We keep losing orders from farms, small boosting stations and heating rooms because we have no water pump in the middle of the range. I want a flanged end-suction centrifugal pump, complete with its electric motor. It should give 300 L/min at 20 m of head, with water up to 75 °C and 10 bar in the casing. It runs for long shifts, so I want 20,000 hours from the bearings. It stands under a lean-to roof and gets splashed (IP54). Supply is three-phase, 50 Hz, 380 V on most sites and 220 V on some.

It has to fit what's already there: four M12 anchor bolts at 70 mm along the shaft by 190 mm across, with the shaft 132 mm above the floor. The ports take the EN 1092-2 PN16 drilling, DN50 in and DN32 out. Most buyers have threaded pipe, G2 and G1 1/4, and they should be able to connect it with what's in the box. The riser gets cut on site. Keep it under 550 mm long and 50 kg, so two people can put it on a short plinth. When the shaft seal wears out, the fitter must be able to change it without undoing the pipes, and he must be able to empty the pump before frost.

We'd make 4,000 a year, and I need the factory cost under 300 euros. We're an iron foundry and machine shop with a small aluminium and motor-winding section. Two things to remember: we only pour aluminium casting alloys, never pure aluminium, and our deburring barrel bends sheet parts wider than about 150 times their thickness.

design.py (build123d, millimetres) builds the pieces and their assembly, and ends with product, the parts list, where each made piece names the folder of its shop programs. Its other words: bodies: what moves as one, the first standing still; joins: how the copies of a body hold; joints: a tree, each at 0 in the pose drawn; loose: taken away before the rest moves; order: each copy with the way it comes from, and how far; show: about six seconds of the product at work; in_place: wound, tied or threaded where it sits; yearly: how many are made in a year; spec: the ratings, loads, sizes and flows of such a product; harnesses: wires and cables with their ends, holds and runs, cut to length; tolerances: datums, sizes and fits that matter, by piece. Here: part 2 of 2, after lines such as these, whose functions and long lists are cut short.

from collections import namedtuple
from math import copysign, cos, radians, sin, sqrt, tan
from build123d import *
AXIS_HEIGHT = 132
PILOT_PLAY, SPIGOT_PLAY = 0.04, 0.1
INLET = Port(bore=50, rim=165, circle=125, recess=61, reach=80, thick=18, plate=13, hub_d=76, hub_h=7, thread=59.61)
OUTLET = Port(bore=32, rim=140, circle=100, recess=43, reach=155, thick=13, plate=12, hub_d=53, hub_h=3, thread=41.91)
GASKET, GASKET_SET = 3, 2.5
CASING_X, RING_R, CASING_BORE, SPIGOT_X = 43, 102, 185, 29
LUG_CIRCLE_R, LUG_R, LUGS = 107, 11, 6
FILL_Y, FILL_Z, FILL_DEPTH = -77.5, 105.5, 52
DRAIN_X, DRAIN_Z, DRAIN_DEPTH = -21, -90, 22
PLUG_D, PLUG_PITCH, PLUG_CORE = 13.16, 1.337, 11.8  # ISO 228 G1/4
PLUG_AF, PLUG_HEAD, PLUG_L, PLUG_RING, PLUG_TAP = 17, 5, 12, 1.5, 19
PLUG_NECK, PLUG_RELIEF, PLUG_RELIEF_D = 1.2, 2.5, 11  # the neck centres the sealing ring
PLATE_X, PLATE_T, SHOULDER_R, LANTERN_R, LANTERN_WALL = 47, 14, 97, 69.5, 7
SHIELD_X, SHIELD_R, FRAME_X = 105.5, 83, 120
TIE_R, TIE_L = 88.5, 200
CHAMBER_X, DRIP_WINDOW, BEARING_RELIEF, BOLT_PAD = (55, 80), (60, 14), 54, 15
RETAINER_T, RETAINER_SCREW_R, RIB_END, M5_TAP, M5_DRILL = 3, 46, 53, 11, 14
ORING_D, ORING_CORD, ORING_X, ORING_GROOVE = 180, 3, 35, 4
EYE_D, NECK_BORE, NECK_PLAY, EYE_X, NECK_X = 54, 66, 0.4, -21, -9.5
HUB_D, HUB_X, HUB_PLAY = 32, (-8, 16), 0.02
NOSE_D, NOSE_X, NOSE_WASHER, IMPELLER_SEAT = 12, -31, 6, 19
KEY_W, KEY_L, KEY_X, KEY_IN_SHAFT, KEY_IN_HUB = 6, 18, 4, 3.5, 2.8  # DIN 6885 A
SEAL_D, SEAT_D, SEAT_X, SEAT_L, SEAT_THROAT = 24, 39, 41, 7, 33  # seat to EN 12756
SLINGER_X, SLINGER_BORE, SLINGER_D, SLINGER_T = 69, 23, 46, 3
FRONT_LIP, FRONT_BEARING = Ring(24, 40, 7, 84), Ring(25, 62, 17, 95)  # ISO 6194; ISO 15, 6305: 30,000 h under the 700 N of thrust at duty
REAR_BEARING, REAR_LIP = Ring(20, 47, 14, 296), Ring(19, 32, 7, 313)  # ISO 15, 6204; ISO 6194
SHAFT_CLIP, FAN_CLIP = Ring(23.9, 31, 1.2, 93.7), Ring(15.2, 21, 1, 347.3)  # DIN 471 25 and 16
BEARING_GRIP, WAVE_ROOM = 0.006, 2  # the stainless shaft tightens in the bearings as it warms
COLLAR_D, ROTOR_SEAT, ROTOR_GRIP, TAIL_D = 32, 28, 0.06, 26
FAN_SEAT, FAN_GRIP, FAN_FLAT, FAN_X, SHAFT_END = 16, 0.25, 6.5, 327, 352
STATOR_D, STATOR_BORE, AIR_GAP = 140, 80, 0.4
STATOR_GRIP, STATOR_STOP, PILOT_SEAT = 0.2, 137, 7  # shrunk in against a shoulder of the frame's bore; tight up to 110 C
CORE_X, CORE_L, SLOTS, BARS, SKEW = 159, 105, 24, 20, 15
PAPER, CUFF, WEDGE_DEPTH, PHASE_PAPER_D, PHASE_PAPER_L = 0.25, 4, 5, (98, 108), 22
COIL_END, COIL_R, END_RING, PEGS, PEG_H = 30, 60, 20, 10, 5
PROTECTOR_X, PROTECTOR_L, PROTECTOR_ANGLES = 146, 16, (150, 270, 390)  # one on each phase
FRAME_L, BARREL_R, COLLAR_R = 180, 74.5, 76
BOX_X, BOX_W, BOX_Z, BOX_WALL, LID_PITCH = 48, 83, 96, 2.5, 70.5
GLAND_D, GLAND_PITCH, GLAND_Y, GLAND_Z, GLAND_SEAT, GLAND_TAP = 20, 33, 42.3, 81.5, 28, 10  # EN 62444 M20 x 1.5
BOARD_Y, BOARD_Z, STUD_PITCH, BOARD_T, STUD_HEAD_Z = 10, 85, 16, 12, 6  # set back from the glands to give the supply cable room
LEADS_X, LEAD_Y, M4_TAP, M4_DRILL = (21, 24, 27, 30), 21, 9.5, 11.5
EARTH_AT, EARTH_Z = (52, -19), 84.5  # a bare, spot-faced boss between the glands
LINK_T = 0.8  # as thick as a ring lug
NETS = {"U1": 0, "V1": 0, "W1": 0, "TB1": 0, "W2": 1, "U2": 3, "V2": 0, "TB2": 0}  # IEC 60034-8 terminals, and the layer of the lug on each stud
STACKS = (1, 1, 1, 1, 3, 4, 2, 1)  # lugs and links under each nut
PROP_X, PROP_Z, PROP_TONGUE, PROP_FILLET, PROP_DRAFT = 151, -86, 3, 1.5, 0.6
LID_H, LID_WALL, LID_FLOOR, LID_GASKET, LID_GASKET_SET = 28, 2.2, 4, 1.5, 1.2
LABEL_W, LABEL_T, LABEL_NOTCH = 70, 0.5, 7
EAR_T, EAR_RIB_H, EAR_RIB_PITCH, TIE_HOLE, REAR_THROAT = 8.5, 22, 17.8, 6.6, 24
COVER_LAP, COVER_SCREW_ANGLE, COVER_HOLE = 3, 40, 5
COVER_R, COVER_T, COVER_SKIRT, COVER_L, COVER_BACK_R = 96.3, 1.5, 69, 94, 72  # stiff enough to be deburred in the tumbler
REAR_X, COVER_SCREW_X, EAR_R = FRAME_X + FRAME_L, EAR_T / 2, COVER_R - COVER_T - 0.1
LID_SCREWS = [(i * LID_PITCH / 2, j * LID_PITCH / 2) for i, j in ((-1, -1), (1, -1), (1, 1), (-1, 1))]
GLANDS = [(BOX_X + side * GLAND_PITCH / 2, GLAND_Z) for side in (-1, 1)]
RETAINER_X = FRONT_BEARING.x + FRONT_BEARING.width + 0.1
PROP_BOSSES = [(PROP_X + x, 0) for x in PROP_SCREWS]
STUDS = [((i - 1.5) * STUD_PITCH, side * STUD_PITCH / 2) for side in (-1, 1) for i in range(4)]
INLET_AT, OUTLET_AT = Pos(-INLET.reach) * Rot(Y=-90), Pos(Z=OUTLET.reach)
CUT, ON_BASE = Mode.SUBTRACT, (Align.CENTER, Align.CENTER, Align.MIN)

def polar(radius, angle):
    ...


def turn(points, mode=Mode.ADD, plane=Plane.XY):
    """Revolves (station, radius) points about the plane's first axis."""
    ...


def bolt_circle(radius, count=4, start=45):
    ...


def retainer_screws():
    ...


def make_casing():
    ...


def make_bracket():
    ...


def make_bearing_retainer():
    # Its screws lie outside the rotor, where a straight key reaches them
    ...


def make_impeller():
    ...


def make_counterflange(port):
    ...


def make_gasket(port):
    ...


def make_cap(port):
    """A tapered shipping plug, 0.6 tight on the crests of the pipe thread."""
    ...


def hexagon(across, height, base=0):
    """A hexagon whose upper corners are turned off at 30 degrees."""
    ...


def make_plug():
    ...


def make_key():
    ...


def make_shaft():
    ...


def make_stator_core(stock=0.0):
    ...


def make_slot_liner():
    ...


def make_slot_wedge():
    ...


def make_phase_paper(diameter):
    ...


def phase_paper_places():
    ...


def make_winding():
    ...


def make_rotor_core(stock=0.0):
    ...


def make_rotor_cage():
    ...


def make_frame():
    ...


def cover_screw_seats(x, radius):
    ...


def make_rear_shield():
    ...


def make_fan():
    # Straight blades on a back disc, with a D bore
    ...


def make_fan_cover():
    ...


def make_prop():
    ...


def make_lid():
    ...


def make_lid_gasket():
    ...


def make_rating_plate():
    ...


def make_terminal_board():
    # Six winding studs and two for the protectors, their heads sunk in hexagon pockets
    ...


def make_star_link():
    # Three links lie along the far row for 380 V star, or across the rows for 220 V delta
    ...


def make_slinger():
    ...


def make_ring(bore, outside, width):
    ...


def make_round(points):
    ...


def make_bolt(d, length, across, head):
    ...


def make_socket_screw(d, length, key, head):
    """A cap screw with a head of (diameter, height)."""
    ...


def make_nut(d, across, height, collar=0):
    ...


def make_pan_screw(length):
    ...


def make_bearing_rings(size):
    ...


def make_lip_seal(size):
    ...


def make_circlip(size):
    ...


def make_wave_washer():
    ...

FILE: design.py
def make_gland():
    with BuildPart() as gland:
        turn([(-8, 0), (-8, GLAND_D / 2), (7, GLAND_D / 2), (7, 10.7), (26, 10.7, 2.5), (26, 0)], plane=Plane.ZX)
        add([hexagon(24, 5), hexagon(22, 11, base=7)])
        turn([(-8, 0), (-8, 6.5), (18, 6.5), (18, 0)], CUT, Plane.ZX)
        turn([(20, 0), (20, 3.5), (24, 3.5), (24.5, 8), (26, 8), (26, 0)], CUT, Plane.ZX)
        with Locations((0, 0, 24)), PolarLocations(5.5, 16):  # slits between the clamping fingers
            Box(4.6, 0.5, 3, mode=CUT)
    return gland.part


def make_protector():
    with BuildPart() as protector:
        Box(7, PROTECTOR_L, 4, align=ON_BASE)
        fillet(protector.edges().filter_by(Axis.Y), 1)
    return protector.part


def layer(n):
    """The height over the board's underside of the nth link or lug on a stud."""
    return BOARD_T + 3.2 + n * LINK_T


def on_coil(angle, across=0, height=0):
    """A place on the winding's front end."""
    return Pos(PROTECTOR_X, 0, AXIS_HEIGHT) * Rot(X=angle - 90) * Pos(0, across, COIL_R + height)


def station(x):
    """Stands a part's z axis along the shaft."""
    return Pos(x, 0, AXIS_HEIGHT) * Rot(Y=90)


if __name__ == "__main__":
    axis = Pos(0, 0, AXIS_HEIGHT)
    inlet, outlet = axis * INLET_AT, axis * OUTLET_AT
    flange_holes = [(at * Pos(*p), port) for at, port in ((inlet, INLET), (outlet, OUTLET)) for p in bolt_circle(port.circle / 2)]
    plug_seats = [axis * Pos(0, FILL_Y, FILL_Z), axis * Pos(DRAIN_X, 0, DRAIN_Z) * Rot(Y=-90)]
    motor, box = axis * Pos(FRAME_X), axis * Pos(FRAME_X + BOX_X)
    lid, board, earth = box * Pos(Z=BOX_Z + LID_GASKET_SET), box * Pos(0, BOARD_Y, BOARD_Z), motor * Pos(*EARTH_AT, EARTH_Z)
    prop_seats = [motor * Pos(*p, PROP_Z - PROP_TONGUE) * Rot(X=180) for p in PROP_BOSSES]
    cover_seats = [axis * seat.location for seat in cover_screw_seats(REAR_X + COVER_SCREW_X, COVER_R)]
    lugs = [board * Pos(*p, layer(n)) for p, n in zip(STUDS, STACKS)]
    slots = [station(CORE_X + CORE_L / 2) * place for place in PolarLocations(STATOR_BORE / 2, SLOTS)]
    retainer_seats = [Pos(0, *p) * station(RETAINER_X + RETAINER_T) for p in retainer_screws()]
    liner, wedge, papers, protector, link = make_slot_liner(), make_slot_wedge(), [make_phase_paper(d) for d in PHASE_PAPER_D], make_protector(), make_star_link()
    retainer_screw, retainer_washer = make_socket_screw(5, 12, 4, (8.5, 5)), make_ring(5.3, 10, 0.5)
    spring_washer, toothed_washer, on_washer = make_ring(4.3, 9, 0.5), make_ring(4.3, 8, 0.5), Pos(Z=0.5)
    front_rings, rear_rings = make_bearing_rings(FRONT_BEARING), make_bearing_rings(REAR_BEARING)
    flange_bolt, flange_washer, flange_nut = make_bolt(16, 55, 24, 10), make_ring(17, 30, 3), make_nut(16, 24, 14.8)
    casing_bolt, tie_bolt, tie_washer = make_bolt(8, 30, 13, 5.3), make_socket_screw(6, TIE_L, 5, (10, 6)), make_ring(6.4, 12, 1.6)
    stud, stud_nut = make_bolt(4, 20, 7, 2.8), make_nut(4, 7, 3.2)
    long_screw, short_screw, plug, plug_ring, gland = make_pan_screw(12), make_pan_screw(10), make_plug(), make_ring(13.5, 17, PLUG_RING), make_gland()
    assembly = Compound(children=[
        axis * make_casing(),  # Casing-1
        axis * make_bracket(),  # Bracket-1
        station(ORING_X) * Torus((ORING_D + ORING_CORD) / 2, ORING_CORD / 2),  # Casing O-ring-1
        *[Pos(0, *p) * station(PLATE_X + PLATE_T) * casing_bolt for p in bolt_circle(LUG_CIRCLE_R, LUGS, 0)],  # Casing bolt
        *[seat * plug_ring for seat in plug_seats],  # Plug sealing ring
        *[seat * Pos(Z=PLUG_RING) * plug for seat in plug_seats],  # Plug
        inlet * Pos(Z=(GASKET_SET - GASKET) / 2) * make_gasket(INLET),  # Inlet gasket-1
        outlet * Pos(Z=(GASKET_SET - GASKET) / 2) * make_gasket(OUTLET),  # Outlet gasket-1
        inlet * Pos(Z=GASKET_SET) * make_counterflange(INLET),  # Inlet counterflange-1
        outlet * Pos(Z=GASKET_SET) * make_counterflange(OUTLET),  # Outlet counterflange-1
        inlet * Pos(Z=GASKET_SET + INLET.plate + INLET.hub_h) * make_cap(INLET),  # Inlet cap-1
        outlet * Pos(Z=GASKET_SET + OUTLET.plate + OUTLET.hub_h) * make_cap(OUTLET),  # Outlet cap-1
        *[at * Pos(Z=GASKET_SET + port.plate) * flange_washer for at, port in flange_holes],  # Flange washer
        *[at * Pos(Z=GASKET_SET + port.plate + 3) * flange_bolt for at, port in flange_holes],  # Flange bolt
        *[at * Pos(Z=-port.thick) * Rot(X=180) * flange_nut for at, port in flange_holes],  # Flange nut
        axis * make_shaft(),  # Shaft-1
        axis * make_impeller(),  # Impeller-1
        axis * Pos(KEY_X, IMPELLER_SEAT / 2 - KEY_IN_SHAFT) * make_key(),  # Key-1
        station(HUB_X[0] - NOSE_WASHER) * make_ring(13, 30, NOSE_WASHER),  # Impeller washer-1
        station(HUB_X[0] - NOSE_WASHER) * Rot(X=180) * make_nut(NOSE_D, 18, 10.8, 3.6),  # Impeller nut-1
        station(HUB_X[1]) * make_ring(SEAL_D + 0.2, 36, 1),  # Seal backing washer-1
        station(HUB_X[1] + 1) * make_ring(31, 36, 16),  # Seal spring-1
        station(HUB_X[1] + 1) * make_round([(0, 11.5), (0, 15), (16, 15), (16, 18), (18, 18), (18, 13), (8, 13), (8, 11.5)]),  # Seal bellows-1
        station(SEAT_X) * make_round([(-6, 12.8), (-6, 17), (-2, 17), (-2, 15.5), (0, 15.5), (0, 12.8)]),  # Seal face ring-1
        station(SEAT_X) * make_ring(25, 35, SEAT_L - 1.5),  # Seal seat-1
        station(SEAT_X) * make_round([(0, 17.5), (0, SEAT_D / 2 + 0.35), (SEAT_L, SEAT_D / 2 + 0.35), (SEAT_L, 14), (SEAT_L - 1.5, 14), (SEAT_L - 1.5, 17.5)]),  # Seal cup-1
        station(SLINGER_X) * make_slinger(),  # Slinger-1
        station(FRONT_LIP.x) * make_lip_seal(FRONT_LIP),  # Front lip seal-1
        station(FRONT_BEARING.x) * front_rings[0],  # Front bearing inner ring-1
        station(FRONT_BEARING.x) * front_rings[1],  # Front bearing outer ring-1
        station(SHAFT_CLIP.x) * make_circlip(SHAFT_CLIP),  # Shaft circlip-1
        axis * Plane.YZ.offset(RETAINER_X).location * make_bearing_retainer(),  # Bearing retainer-1
        *[seat * retainer_washer for seat in retainer_seats],  # Retainer washer
        *[seat * on_washer * retainer_screw for seat in retainer_seats],  # Retainer screw
        station(REAR_BEARING.x) * rear_rings[0],  # Rear bearing inner ring-1
        station(REAR_BEARING.x) * rear_rings[1],  # Rear bearing outer ring-1
        station(REAR_BEARING.x + REAR_BEARING.width - 0.2) * make_wave_washer(),  # Wave washer-1
        station(REAR_LIP.x) * make_lip_seal(REAR_LIP),  # Rear lip seal-1
        axis * Pos(CORE_X) * make_rotor_core(),  # Rotor core-1
        axis * Pos(CORE_X) * make_rotor_cage(),  # Rotor cage-1
        axis * Pos(CORE_X) * make_stator_core(),  # Stator core-1
        axis * Pos(CORE_X) * make_winding(),  # Winding-1
        *[place * liner for place in slots],  # Slot liner
        *[place * wedge for place in slots],  # Slot wedge
        *[axis * Pos(CORE_X) * place * papers[0] for place in phase_paper_places()],  # Inner phase paper
        *[axis * Pos(CORE_X) * place * papers[1] for place in phase_paper_places()],  # Outer phase paper
        *[on_coil(angle) * protector for angle in PROTECTOR_ANGLES],  # Thermal protector
        motor * make_frame(),  # Frame-1
        axis * Pos(REAR_X) * make_rear_shield(),  # Rear shield-1
        *[Pos(0, *p) * station(REAR_X + EAR_T) * tie_washer for p in bolt_circle(TIE_R)],  # Tie washer
        *[Pos(0, *p) * station(REAR_X + EAR_T + 1.6) * tie_bolt for p in bolt_circle(TIE_R)],  # Tie bolt
        axis * Pos(FAN_X) * make_fan(),  # Fan-1
        station(FAN_CLIP.x) * Rot(Z=90) * make_circlip(FAN_CLIP),  # Fan circlip-1
        axis * Pos(REAR_X - COVER_LAP) * make_fan_cover(),  # Fan cover-1
        *[seat * toothed_washer for seat in cover_seats],  # Cover washer
        *[seat * on_washer * short_screw for seat in cover_seats],  # Cover screw
        Pos(FRAME_X + PROP_X) * make_prop(),  # Motor foot-1
        *[seat * spring_washer for seat in prop_seats],  # Foot washer
        *[seat * on_washer * long_screw for seat in prop_seats],  # Foot screw
        board * make_terminal_board(),  # Terminal board-1
        *[board * Pos(side * STUD_PITCH, 0, LID_FLOOR) * long_screw for side in (-1, 1)],  # Board screw
        *[board * Pos(*p, STUD_HEAD_Z) * Rot(X=180) * stud for p in STUDS],  # Terminal stud
        *[board * Pos(*p, BOARD_T) * stud_nut for p in STUDS],  # Stud nut
        *[board * Pos((n % 2 - 1) * STUD_PITCH, STUD_PITCH / 2, layer(n)) * link for n in range(3)],  # Star link
        *[lug * spring_washer for lug in lugs],  # Terminal washer
        *[lug * on_washer * stud_nut for lug in lugs],  # Terminal nut
        earth * toothed_washer,  # Earth lock washer-1
        earth * on_washer * make_ring(4.3, 9, 0.8),  # Earth washer-1
        earth * Pos(Z=1.3) * spring_washer,  # Earth spring washer-1
        earth * Pos(Z=1.3) * on_washer * short_screw,  # Earth screw-1
        *[motor * Pos(x, -GLAND_Y, z) * Rot(X=90) * Rot(Z=30) * gland for x, z in GLANDS],  # Cable gland
        box * Pos(Z=BOX_Z + (LID_GASKET_SET - LID_GASKET) / 2) * make_lid_gasket(),  # Lid gasket-1
        lid * make_lid(),  # Terminal box lid-1
        lid * Pos(Z=LID_H - LABEL_T) * make_rating_plate(),  # Rating plate-1
        *[lid * Pos(*p, LID_FLOOR) * long_screw for p in LID_SCREWS],  # Lid screw
    ])

TEAL, FRONT, REAR, UP, DOWN = "#12a0b0 paint", [-1, 0, 0], [1, 0, 0], [0, 0, 1], [0, 0, -1]
SEAL = "mechanical seal 24 mm, working length 25, seat to EN 12756, carbon on ceramic, EPDM bellows, spring 60 N, 12 bar"
SEAL_HEAD = ["Seal face ring-1", "Seal bellows-1", "Seal spring-1", "Seal backing washer-1"]
STAINLESS, BRASS = {"material": "stainless steel 304", "finish": "stainless steel"}, {"material": "brass C260", "finish": "brass"}
BEARING_STEEL = {"material": "bearing steel 100Cr6", "finish": "steel"}
SPRINGY = {"material": "spring steel", "finish": "blackened steel", "flexible": True}


def made(name, material, finish):
    return {name: {"folder": name.lower().replace(" ", "_"), "material": material, "finish": finish}}


def thread(male, d, pitch, start, end):
    return {"male": male, "d": d, "pitch": pitch, "from": start, "to": end}


def fit(x, diameter, band, runs_true=None):
    """A round seat on the shaft's axis: an ISO band, or plus and minus, on the size as drawn."""
    size = band if isinstance(band, str) else [-band, band]
    return {"at": [x, 0, 0], "d": diameter, "size": size, "ra": 0.8, **({"position": runs_true} if runs_true else {})}


def shoulder(x, radius, band=0.05):
    return {"at": [x, 0, radius], "place": band}


def drawing(face, register, *features):
    """The datums are (station, radius) of the seating face and of the register."""
    return {"general": "ISO 2768-mK", "datums": [[x, 0, r] for x, r in (face, register)], "features": features}


def copies(name, count, first=1):
    return [f"{name}-{first + i}" for i in range(count)]


def put(names, way, travel):
    return {"put": [names] if isinstance(names, str) else names, "from": way, "travel": travel}


def flange_steps(name, first, face):
    out = list(face.z_dir)
    nuts = [put(f"Flange nut-{first + i}", list(face.from_local_coords(p)), 50) for i, p in enumerate(bolt_circle(1))]
    return [put(f"{name} gasket-1", out, 10), put(f"{name} counterflange-1", out, 20), put(copies("Flange washer", 4, first), out, 15),
            *nuts, put(copies("Flange bolt", 4, first), out, 60), put(f"{name} cap-1", out, 25)]


def protector_end(i, side):
    return {"by": "lead", "on": f"Thermal protector-{i + 1}", "at": list(on_coil(PROTECTOR_ANGLES[i], side * PROTECTOR_L / 2, 2).position), "out": [0, *polar(side, PROTECTOR_ANGLES[i] - 90)]}


def protector_link(i):
    """Joins two protectors in series, round the winding's end."""
    way = [list(on_coil(PROTECTOR_ANGLES[i] + turned, height=2).position) for turned in (30, 60, 90)]
    return {"name": f"Protector link {i + 1}", "after": "Thermal protector-3", "ends": {"a": protector_end(i, -1), "b": protector_end(i + 1, 1)},
            "runs": [["a", 112, *way, "b"]], "wires": [[f"TP{i + 1}", "a.1", "b.1", "0.75 mm2 silicone white", 0.5]]}


def lead(i, length):
    """One lead from the winding or a protector, up through the window to a ring lug on stud i."""
    (x, y), net, side = STUDS[i], list(NETS)[i], 1 if STUDS[i][1] > 0 else -1
    start, across, top = FRAME_X + LEADS_X[i % 4], BOARD_Y + side * LEAD_Y, AXIS_HEIGHT + BOARD_Z + layer(NETS[net])
    source = {"by": "lead", "on": "Winding-1", "at": [start, across, AXIS_HEIGHT + sqrt(COIL_R**2 - across**2)], "out": UP}
    wire, amps = "0.75 mm2 silicone " + {"U": "brown", "V": "black", "W": "grey", "T": "white"}[net[0]], 4.7
    if net.startswith("TB"):
        source, amps = protector_end(1 + side, -side), 0.5
    window = [[start, across, AXIS_HEIGHT + sqrt(r**2 - across**2)] for r in (STATOR_STOP / 2, BARREL_R + 3)]
    return {"name": f"Lead {i + 1}", "after": "Star link-3",
            "ends": {"coil": source, "lug": {"on": f"Terminal stud-{i + 1}", "by": "ring M4", "at": [FRAME_X + BOX_X + x, BOARD_Y + y, top], "out": [-(i % 4) / 3, side, 0], "row": UP}},
            "runs": [["coil", length, *window, "lug"]], "wires": [[net, "coil.1", "lug.1", wire, amps]]}


LINERS, WEDGES, PHASE_PAPERS = copies("Slot liner", SLOTS), copies("Slot wedge", SLOTS), copies("Inner phase paper", 2) + copies("Outer phase paper", 2)
product = {
    "name": "Flanged end-suction centrifugal pump",
    "yearly": 4000,
    "pieces": {
        "Casing": {"folder": "casing", "material": "cast iron", "finish": TEAL, "threads": [
            thread(False, PLUG_D, PLUG_PITCH, [0, FILL_Y, FILL_Z], [0, FILL_Y, FILL_Z - PLUG_TAP]),
            thread(False, PLUG_D, PLUG_PITCH, [DRAIN_X, 0, DRAIN_Z], [DRAIN_X + PLUG_TAP, 0, DRAIN_Z])]},
        "Plug": {"folder": "plug", "material": "brass C360", "finish": "brass", "threads": [thread(True, PLUG_D, PLUG_PITCH, [0, 0, -PLUG_NECK - PLUG_RELIEF], [0, 0, -PLUG_L])]},
        **made("Bracket", "cast iron", TEAL), **made("Impeller", "cast iron", "black paint"),
        **made("Inlet counterflange", "cast iron", TEAL), **made("Outlet counterflange", "cast iron", TEAL),
        **made("Inlet gasket", "rubber EPDM", "black rubber"), **made("Outlet gasket", "rubber EPDM", "black rubber"),
        **made("Inlet cap", "LDPE", "#dfe3ea plastic"), **made("Outlet cap", "LDPE", "#dfe3ea plastic"),
        **made("Shaft", "stainless steel 304", "stainless steel"), **made("Slinger", "rubber NBR", "black rubber"),
        **made("Rotor core", "electrical steel M400-50A", "grey paint"), **made("Rotor cage", "aluminium A356", "aluminium"),
        **made("Slot liner", "polyester film", "white plastic"), **made("Slot wedge", "polyester film", "white plastic"),
        **made("Inner phase paper", "polyester film", "white plastic"), **made("Outer phase paper", "polyester film", "white plastic"),
        **made("Bearing retainer", "mild steel S235", "zinc steel"),
        **made("Stator core", "electrical steel M400-50A", "varnished steel"), **made("Winding", "copper winding", "copper"),
        **made("Frame", "aluminium A380", TEAL), **made("Rear shield", "aluminium A380", TEAL),
        **made("Fan", "PP", "black plastic"), **made("Fan cover", "steel DC01", "#2e2a2c paint"), **made("Motor foot", "PA6-GF30", "#12a0b0 plastic"),
        **made("Terminal board", "bakelite", "black plastic"), **made("Star link", "brass C260", "brass"),
        **made("Terminal box lid", "ABS V0", "#403c42 plastic"), **made("Lid gasket", "rubber EPDM", "black rubber"), **made("Rating plate", "aluminium 5052-H32", "aluminium"),
        "Casing O-ring": {"bought": f"ORING {ORING_D}x{ORING_CORD}", "material": "rubber NBR"},
        "Casing bolt": {"bought": "ISO4017 M8x30", "finish": TEAL},
        "Plug sealing ring": {"bought": "sealing ring DIN 7603 A 13.5 x 17 x 1.5", "material": "copper", "finish": "copper"},
        "Flange bolt": {"bought": "ISO4017 M16x55"}, "Flange washer": {"bought": "ISO7089 M16"}, "Flange nut": {"bought": "ISO4032 M16"},
        "Key": {"bought": "parallel key DIN 6885 A 6 x 6 x 18", **STAINLESS},
        "Impeller washer": {"bought": "thick washer DIN 7349 13 x 30 x 6", **STAINLESS}, "Impeller nut": {"bought": "ISO7040 M12", **STAINLESS},
        "Seal backing washer": {"bought": SEAL, **STAINLESS}, "Seal spring": {"bought": SEAL, **STAINLESS},
        "Seal bellows": {"bought": SEAL, "material": "rubber EPDM", "finish": "black rubber"},
        "Seal face ring": {"bought": SEAL, "material": "graphite", "finish": "black plastic"},
        "Seal seat": {"bought": SEAL, "material": "alumina ceramic", "finish": "white plastic"},
        "Seal cup": {"bought": SEAL, "material": "rubber EPDM", "finish": "black rubber"},
        "Front lip seal": {"bought": "shaft seal ISO 6194 24 x 40 x 7", "material": "rubber NBR", "finish": "black rubber"},
        "Rear lip seal": {"bought": "shaft seal ISO 6194 19 x 32 x 7", "material": "rubber NBR", "finish": "black rubber"},
        **{f"Front bearing {ring} ring": {"bought": "BEARING 6305-2RS C4, sealed and greased for life", **BEARING_STEEL} for ring in ("inner", "outer")},
        **{f"Rear bearing {ring} ring": {"bought": "BEARING 6204-2RS C3, sealed and greased for life", **BEARING_STEEL} for ring in ("inner", "outer")},
        "Retainer screw": {"bought": "ISO4762 M5x12"}, "Retainer washer": {"bought": "DIN137 M5"},
        "Shaft circlip": {"bought": "circlip DIN 471 25 x 1.2", **SPRINGY},
        "Fan circlip": {"bought": "circlip DIN 471 16 x 1", **SPRINGY},
        "Wave washer": {"bought": "wave spring washer 40 x 46 x 0.5, 3 free, 115 N at 2", **SPRINGY},
        "Thermal protector": {"bought": "thermal protector 145 C 250 V 2.5 A, normally closed, with leads", "finish": "white plastic", "grams": 3},
        "Tie bolt": {"bought": "motor tie bolt M6 x 200, socket head, class 8.8", "material": "bolt steel 23MnB4", "finish": TEAL, "threads": [thread(True, 6, 1, [0, 0, 24 - TIE_L], [0, 0, -TIE_L])]},
        "Tie washer": {"bought": "ISO7089 M6"},
        "Cover washer": {"bought": "serrated lock washer DIN 6798 A 4.3", "material": "spring steel", "finish": "zinc steel"},  # bites through the paint and earths the cover
        "Cover screw": {"bought": "ISO7045 M4x10"}, "Lid screw": {"bought": "ISO7045 M4x12"}, "Board screw": {"bought": "ISO7045 M4x12"},
        "Foot screw": {"bought": "ISO7045 M4x12"}, "Foot washer": {"bought": "DIN137 M4"}, "Terminal washer": {"bought": "DIN137 M4"},
        "Earth lock washer": {"bought": "serrated lock washer DIN 6798 A 4.3", "material": "spring steel", "finish": "zinc steel"},
        "Earth screw": {"bought": "ISO7045 M4x10"}, "Earth washer": {"bought": "ISO7089 M4"}, "Earth spring washer": {"bought": "DIN137 M4"},
        "Terminal stud": {"bought": "ISO4017 M4x20", **BRASS}, "Stud nut": {"bought": "ISO4032 M4", **BRASS}, "Terminal nut": {"bought": "ISO4032 M4", **BRASS},
        "Cable gland": {"bought": "cable gland M20 x 1.5 IP68 with blanking disc", "material": "PA6", "finish": "#2e2a2c plastic", "threads": [thread(True, GLAND_D, 1.5, [0, 0, 0], [0, 0, -8])]},
    },
    "bodies": {
        "pump": ["Casing-1"],
        "rotor": ["Shaft-1", "Impeller-1", "Key-1", "Impeller washer-1", "Impeller nut-1", *SEAL_HEAD, "Slinger-1", "Front bearing inner ring-1",
                  "Rear bearing inner ring-1", "Rotor core-1", "Rotor cage-1", "Shaft circlip-1", "Fan-1", "Fan circlip-1"],
        "inlet cap": ["Inlet cap-1"], "outlet cap": ["Outlet cap-1"],
    },
    "joins": [["Rotor cage-1", "Rotor core-1", "overmould"], ["Rotor core-1", "Shaft-1", "press"], ["Fan-1", "Shaft-1", "press"],
              ["Stator core-1", "Frame-1", "press"],  # shrunk into the heated frame
              *[[liner, "Stator core-1", "glue"] for liner in LINERS],  # the wound stator is laced and varnished as one
              *[[name, "Winding-1", "glue"] for name in LINERS + WEDGES + PHASE_PAPERS + copies("Thermal protector", 3)],
              ["Rating plate-1", "Terminal box lid-1", "glue"],
              ["Front bearing inner ring-1", "Shaft-1", "press"], ["Rear bearing inner ring-1", "Shaft-1", "press"],
              ["Front lip seal-1", "Bracket-1", "press"], ["Rear lip seal-1", "Rear shield-1", "press"],
              ["Seal cup-1", "Bracket-1", "press"], ["Seal bellows-1", "Shaft-1", "press"], ["Slinger-1", "Shaft-1", "press"]],
    "joints": [
        {"name": "shaft", "type": "hinge", "on": "pump", "moves": "rotor", "at": [FRONT_BEARING.x, 0, AXIS_HEIGHT], "axis": FRONT},
        # The caps wedge on the thread crests and are thrown away before piping
        {"name": "inlet cap", "type": "slide", "on": "pump", "moves": "inlet cap", "at": [-INLET.reach, 0, AXIS_HEIGHT], "axis": FRONT, "range": [0, 60], "loose": True},
        {"name": "outlet cap", "type": "slide", "on": "pump", "moves": "outlet cap", "at": [0, 0, AXIS_HEIGHT + OUTLET.reach], "axis": UP, "range": [0, 60], "loose": True},
    ],
    # Tightening in N m: tie bolts 3, retainer screws 5, casing bolts 20, impeller nut 20, flange bolts 40
    "order": [
        {"group": "rotor", "steps": [
            {"put": ["Rotor core-1"]}, put("Rotor cage-1", REAR, 120),  # the cage is cast into the core
            put("Shaft-1", FRONT, 210), put(["Rear bearing inner ring-1", "Rear bearing outer ring-1"], REAR, 60),
            put("Bearing retainer-1", FRONT, 150),  # hangs on the shaft until it is screwed to the bracket
            put(["Front bearing inner ring-1", "Front bearing outer ring-1"], FRONT, 145), put("Shaft circlip-1", FRONT, 130)]},
        # The coils are wound aside and drawn into the lined slots together with their wedges
        {"group": "stator", "steps": [
            {"put": ["Stator core-1"]}, put(LINERS, REAR, 120), put(WEDGES, REAR, 120), {"put": ["Winding-1"], "in_place": "wound"},
            put(PHASE_PAPERS[::2], FRONT, 30), put(PHASE_PAPERS[1::2], REAR, 30),
            *[put(f"Thermal protector-{i + 1}", [0, *polar(1, angle)], 20) for i, angle in enumerate(PROTECTOR_ANGLES)]]},
        {"group": "terminals", "steps": [{"put": ["Terminal board-1"]}, put(copies("Terminal stud", 8), DOWN, 25), put(copies("Stud nut", 8), UP, 15)]},
        {"group": "frame", "steps": [{"put": ["Frame-1"]}, put("@stator", REAR, 180)]},
        {"group": "shield", "steps": [{"put": ["Rear shield-1"]}, put("Rear lip seal-1", FRONT, 30), put("Wave washer-1", FRONT, 25)]},
        # A fork holds the slinger in the lantern while the shaft is pushed through it
        {"put": ["Bracket-1"]}, put("Front lip seal-1", REAR, 45), put("Slinger-1", DOWN, 130), put("@rotor", REAR, 160),
        put(copies("Retainer washer", 3), REAR, 20), put(copies("Retainer screw", 3), REAR, 25), put("@frame", REAR, 235), put("@shield", REAR, 60),
        put(copies("Tie washer", 4), REAR, 20), put(copies("Tie bolt", 4), REAR, 205), put("Fan-1", REAR, 30), put("Fan circlip-1", REAR, 20), put("Fan cover-1", REAR, 70),
        *[put(f"Cover {name}-{i + 1}", list(seat.z_dir), 12) for i, seat in enumerate(cover_screw_seats(0, COVER_R)) for name in ("washer", "screw")],
        put("Motor foot-1", DOWN, 15), put(copies("Foot washer", 2), DOWN, 10), put(copies("Foot screw", 2), DOWN, 15),
        put("@terminals", UP, 20), put(copies("Board screw", 2), UP, 30),
        put("Earth lock washer-1", UP, 20), put("Earth washer-1", UP, 20), put("Earth spring washer-1", UP, 20), put("Earth screw-1", UP, 25),
        *[put(name, UP, 15) for name in copies("Star link", 3)], put(copies("Terminal washer", 8), UP, 12), put(copies("Terminal nut", 8), UP, 12), put(copies("Cable gland", 2), [0, -1, 0], 15),
        put("Lid gasket-1", UP, 20), put("Terminal box lid-1", UP, 30), put(copies("Lid screw", 4), UP, 40), put("Rating plate-1", UP, 5),
        # Cup and seat go in first, then the seal's head over a fitting cone
        put(["Seal cup-1", "Seal seat-1", *SEAL_HEAD], FRONT, 80), put("Key-1", [0, 1, 0], 15), put("Impeller-1", FRONT, 50),
        put("Impeller washer-1", FRONT, 30), put("Impeller nut-1", FRONT, 25), put("Casing O-ring-1", FRONT, 70), put("Casing-1", FRONT, 80),
        *[{"put": [f"Casing bolt-{i + 1}"], "path": [[32, 0, 0], [0, *p]]} for i, p in enumerate(bolt_circle(40, LUGS, 0))],
        put("Plug sealing ring-1", UP, 5), put("Plug-1", UP, 12), put("Plug sealing ring-2", FRONT, 5), put("Plug-2", FRONT, 12),
        *flange_steps("Inlet", 1, Plane(Rot(Y=-90))), *flange_steps("Outlet", 5, Plane.XY),
    ],
    # The fitter brings phases and earth from a motor breaker and contactor, and wires TB1 and TB2 into the contactor's coil circuit.
    "harnesses": [protector_link(0), protector_link(1), *[lead(i, length) for i, length in enumerate([50, 51, 60, 110, 60, 65, 65, 95])]],
    # The pump runs only piped and primed, at 2850 rpm
    "show": [{"move": {"inlet cap": 60, "outlet cap": 60}, "seconds": 1.5}, {"move": {"shaft": 1800}, "seconds": 4.5, "steady": True}],
    "tolerances": {
        "Casing": drawing((CASING_X, SHOULDER_R), (ORING_X, CASING_BORE / 2), fit(ORING_X, CASING_BORE, "H7"), fit(NECK_X - 6, NECK_BORE, "H8", 0.04)),
        "Bracket": drawing((FRAME_X, BARREL_R), (FRAME_X + 2, STATOR_D / 2), fit(FRAME_X + 2, STATOR_D - PILOT_PLAY, 0.02),
                           fit(CASING_X - 3, CASING_BORE - SPIGOT_PLAY, 0.025, 0.04), fit(ORING_X, ORING_D, 0.05),
                           fit(FRONT_BEARING.x + 7, FRONT_BEARING.outside, "H7", 0.03), fit(FRONT_LIP.x + 3, FRONT_LIP.outside, "H8"), fit(SEAT_X + 4, SEAT_D, "H8", 0.1),
                           shoulder(FRONT_BEARING.x, BEARING_RELIEF / 2 + 2), shoulder(RETAINER_X, 35), shoulder(CASING_X, SHOULDER_R - 2, 0.1), shoulder(SEAT_X + SEAT_L, 18, 0.1)),
        "Impeller": drawing((HUB_X[1], SEAL_D / 2), (KEY_X, IMPELLER_SEAT / 2), fit(KEY_X, IMPELLER_SEAT, "H7"), fit(NECK_X - 6, NECK_BORE - NECK_PLAY, 0.025, 0.04)),
        "Shaft": drawing((FRONT_BEARING.x + FRONT_BEARING.width, 14), (FRONT_BEARING.x + 7, FRONT_BEARING.bore / 2),
                         *[fit(ring.x + 7, ring.bore + BEARING_GRIP, 0.004) for ring in (FRONT_BEARING, REAR_BEARING)],  # within k5
                         fit(KEY_X, IMPELLER_SEAT - HUB_PLAY, 0.007, 0.02), fit(SEAT_X, SEAL_D, "h6"), fit(REAR_LIP.x + 3, REAR_LIP.bore, "h9"),
                         fit(CORE_X + CORE_L / 2, ROTOR_SEAT + ROTOR_GRIP, 0.015), shoulder(REAR_BEARING.x, 11.5, 0.1), shoulder(HUB_X[1], 10.5, 0.1)),
        "Rotor core": drawing((0, 20), (CORE_L / 2, ROTOR_SEAT / 2), fit(CORE_L / 2, ROTOR_SEAT, "H8"), fit(CORE_L / 2, STATOR_BORE - 2 * AIR_GAP, 0.02, 0.03)),
        "Stator core": drawing((0, 62), (CORE_L / 2, STATOR_D / 2), fit(CORE_L / 2, STATOR_D + STATOR_GRIP, 0.02)),
        "Frame": drawing((0, BARREL_R), (FRAME_L / 2, -STATOR_D / 2), fit(FRAME_L / 2, STATOR_D, "H7"), fit(3, STATOR_D, "H7", 0.05), shoulder(FRAME_L, BARREL_R, 0.1)),
        "Rear shield": drawing((0, BARREL_R), (-2, STATOR_D / 2), fit(-2, STATOR_D - PILOT_PLAY, 0.02), fit(3, REAR_BEARING.outside, "H7", 0.03),
                               fit(REAR_LIP.x + 3 - REAR_X, REAR_LIP.outside, "H8"), shoulder(REAR_BEARING.x + REAR_BEARING.width + WAVE_ROOM - REAR_X, 20)),
    },
    "spec": {
        "volts": 380, "watts": 2200, "rpm": 2850, "ip": 54, "use": "wet", "celsius": [-10, 85], "size": [500, 240, 315], "grams": 44000,
        "mates": [["Casing-1", "PN16 flange 50", [-INLET.reach, 0, AXIS_HEIGHT], FRONT], ["Casing-1", "PCD 100"], ["Inlet counterflange-1", "G2"], ["Outlet counterflange-1", "G1 1/4"]],
        "loads": [{"in": "Casing-1", "bar": 12}, {"joint": "shaft", "newton_metres": 7.4}],
        "flows": [{"of": "water", "bar": 12, "in": [5 - INLET.reach, 0, AXIS_HEIGHT], "out": [0, 0, AXIS_HEIGHT + OUTLET.reach - 5], "bore": 7}],  # the impeller's exit is the narrowest place
    },
}
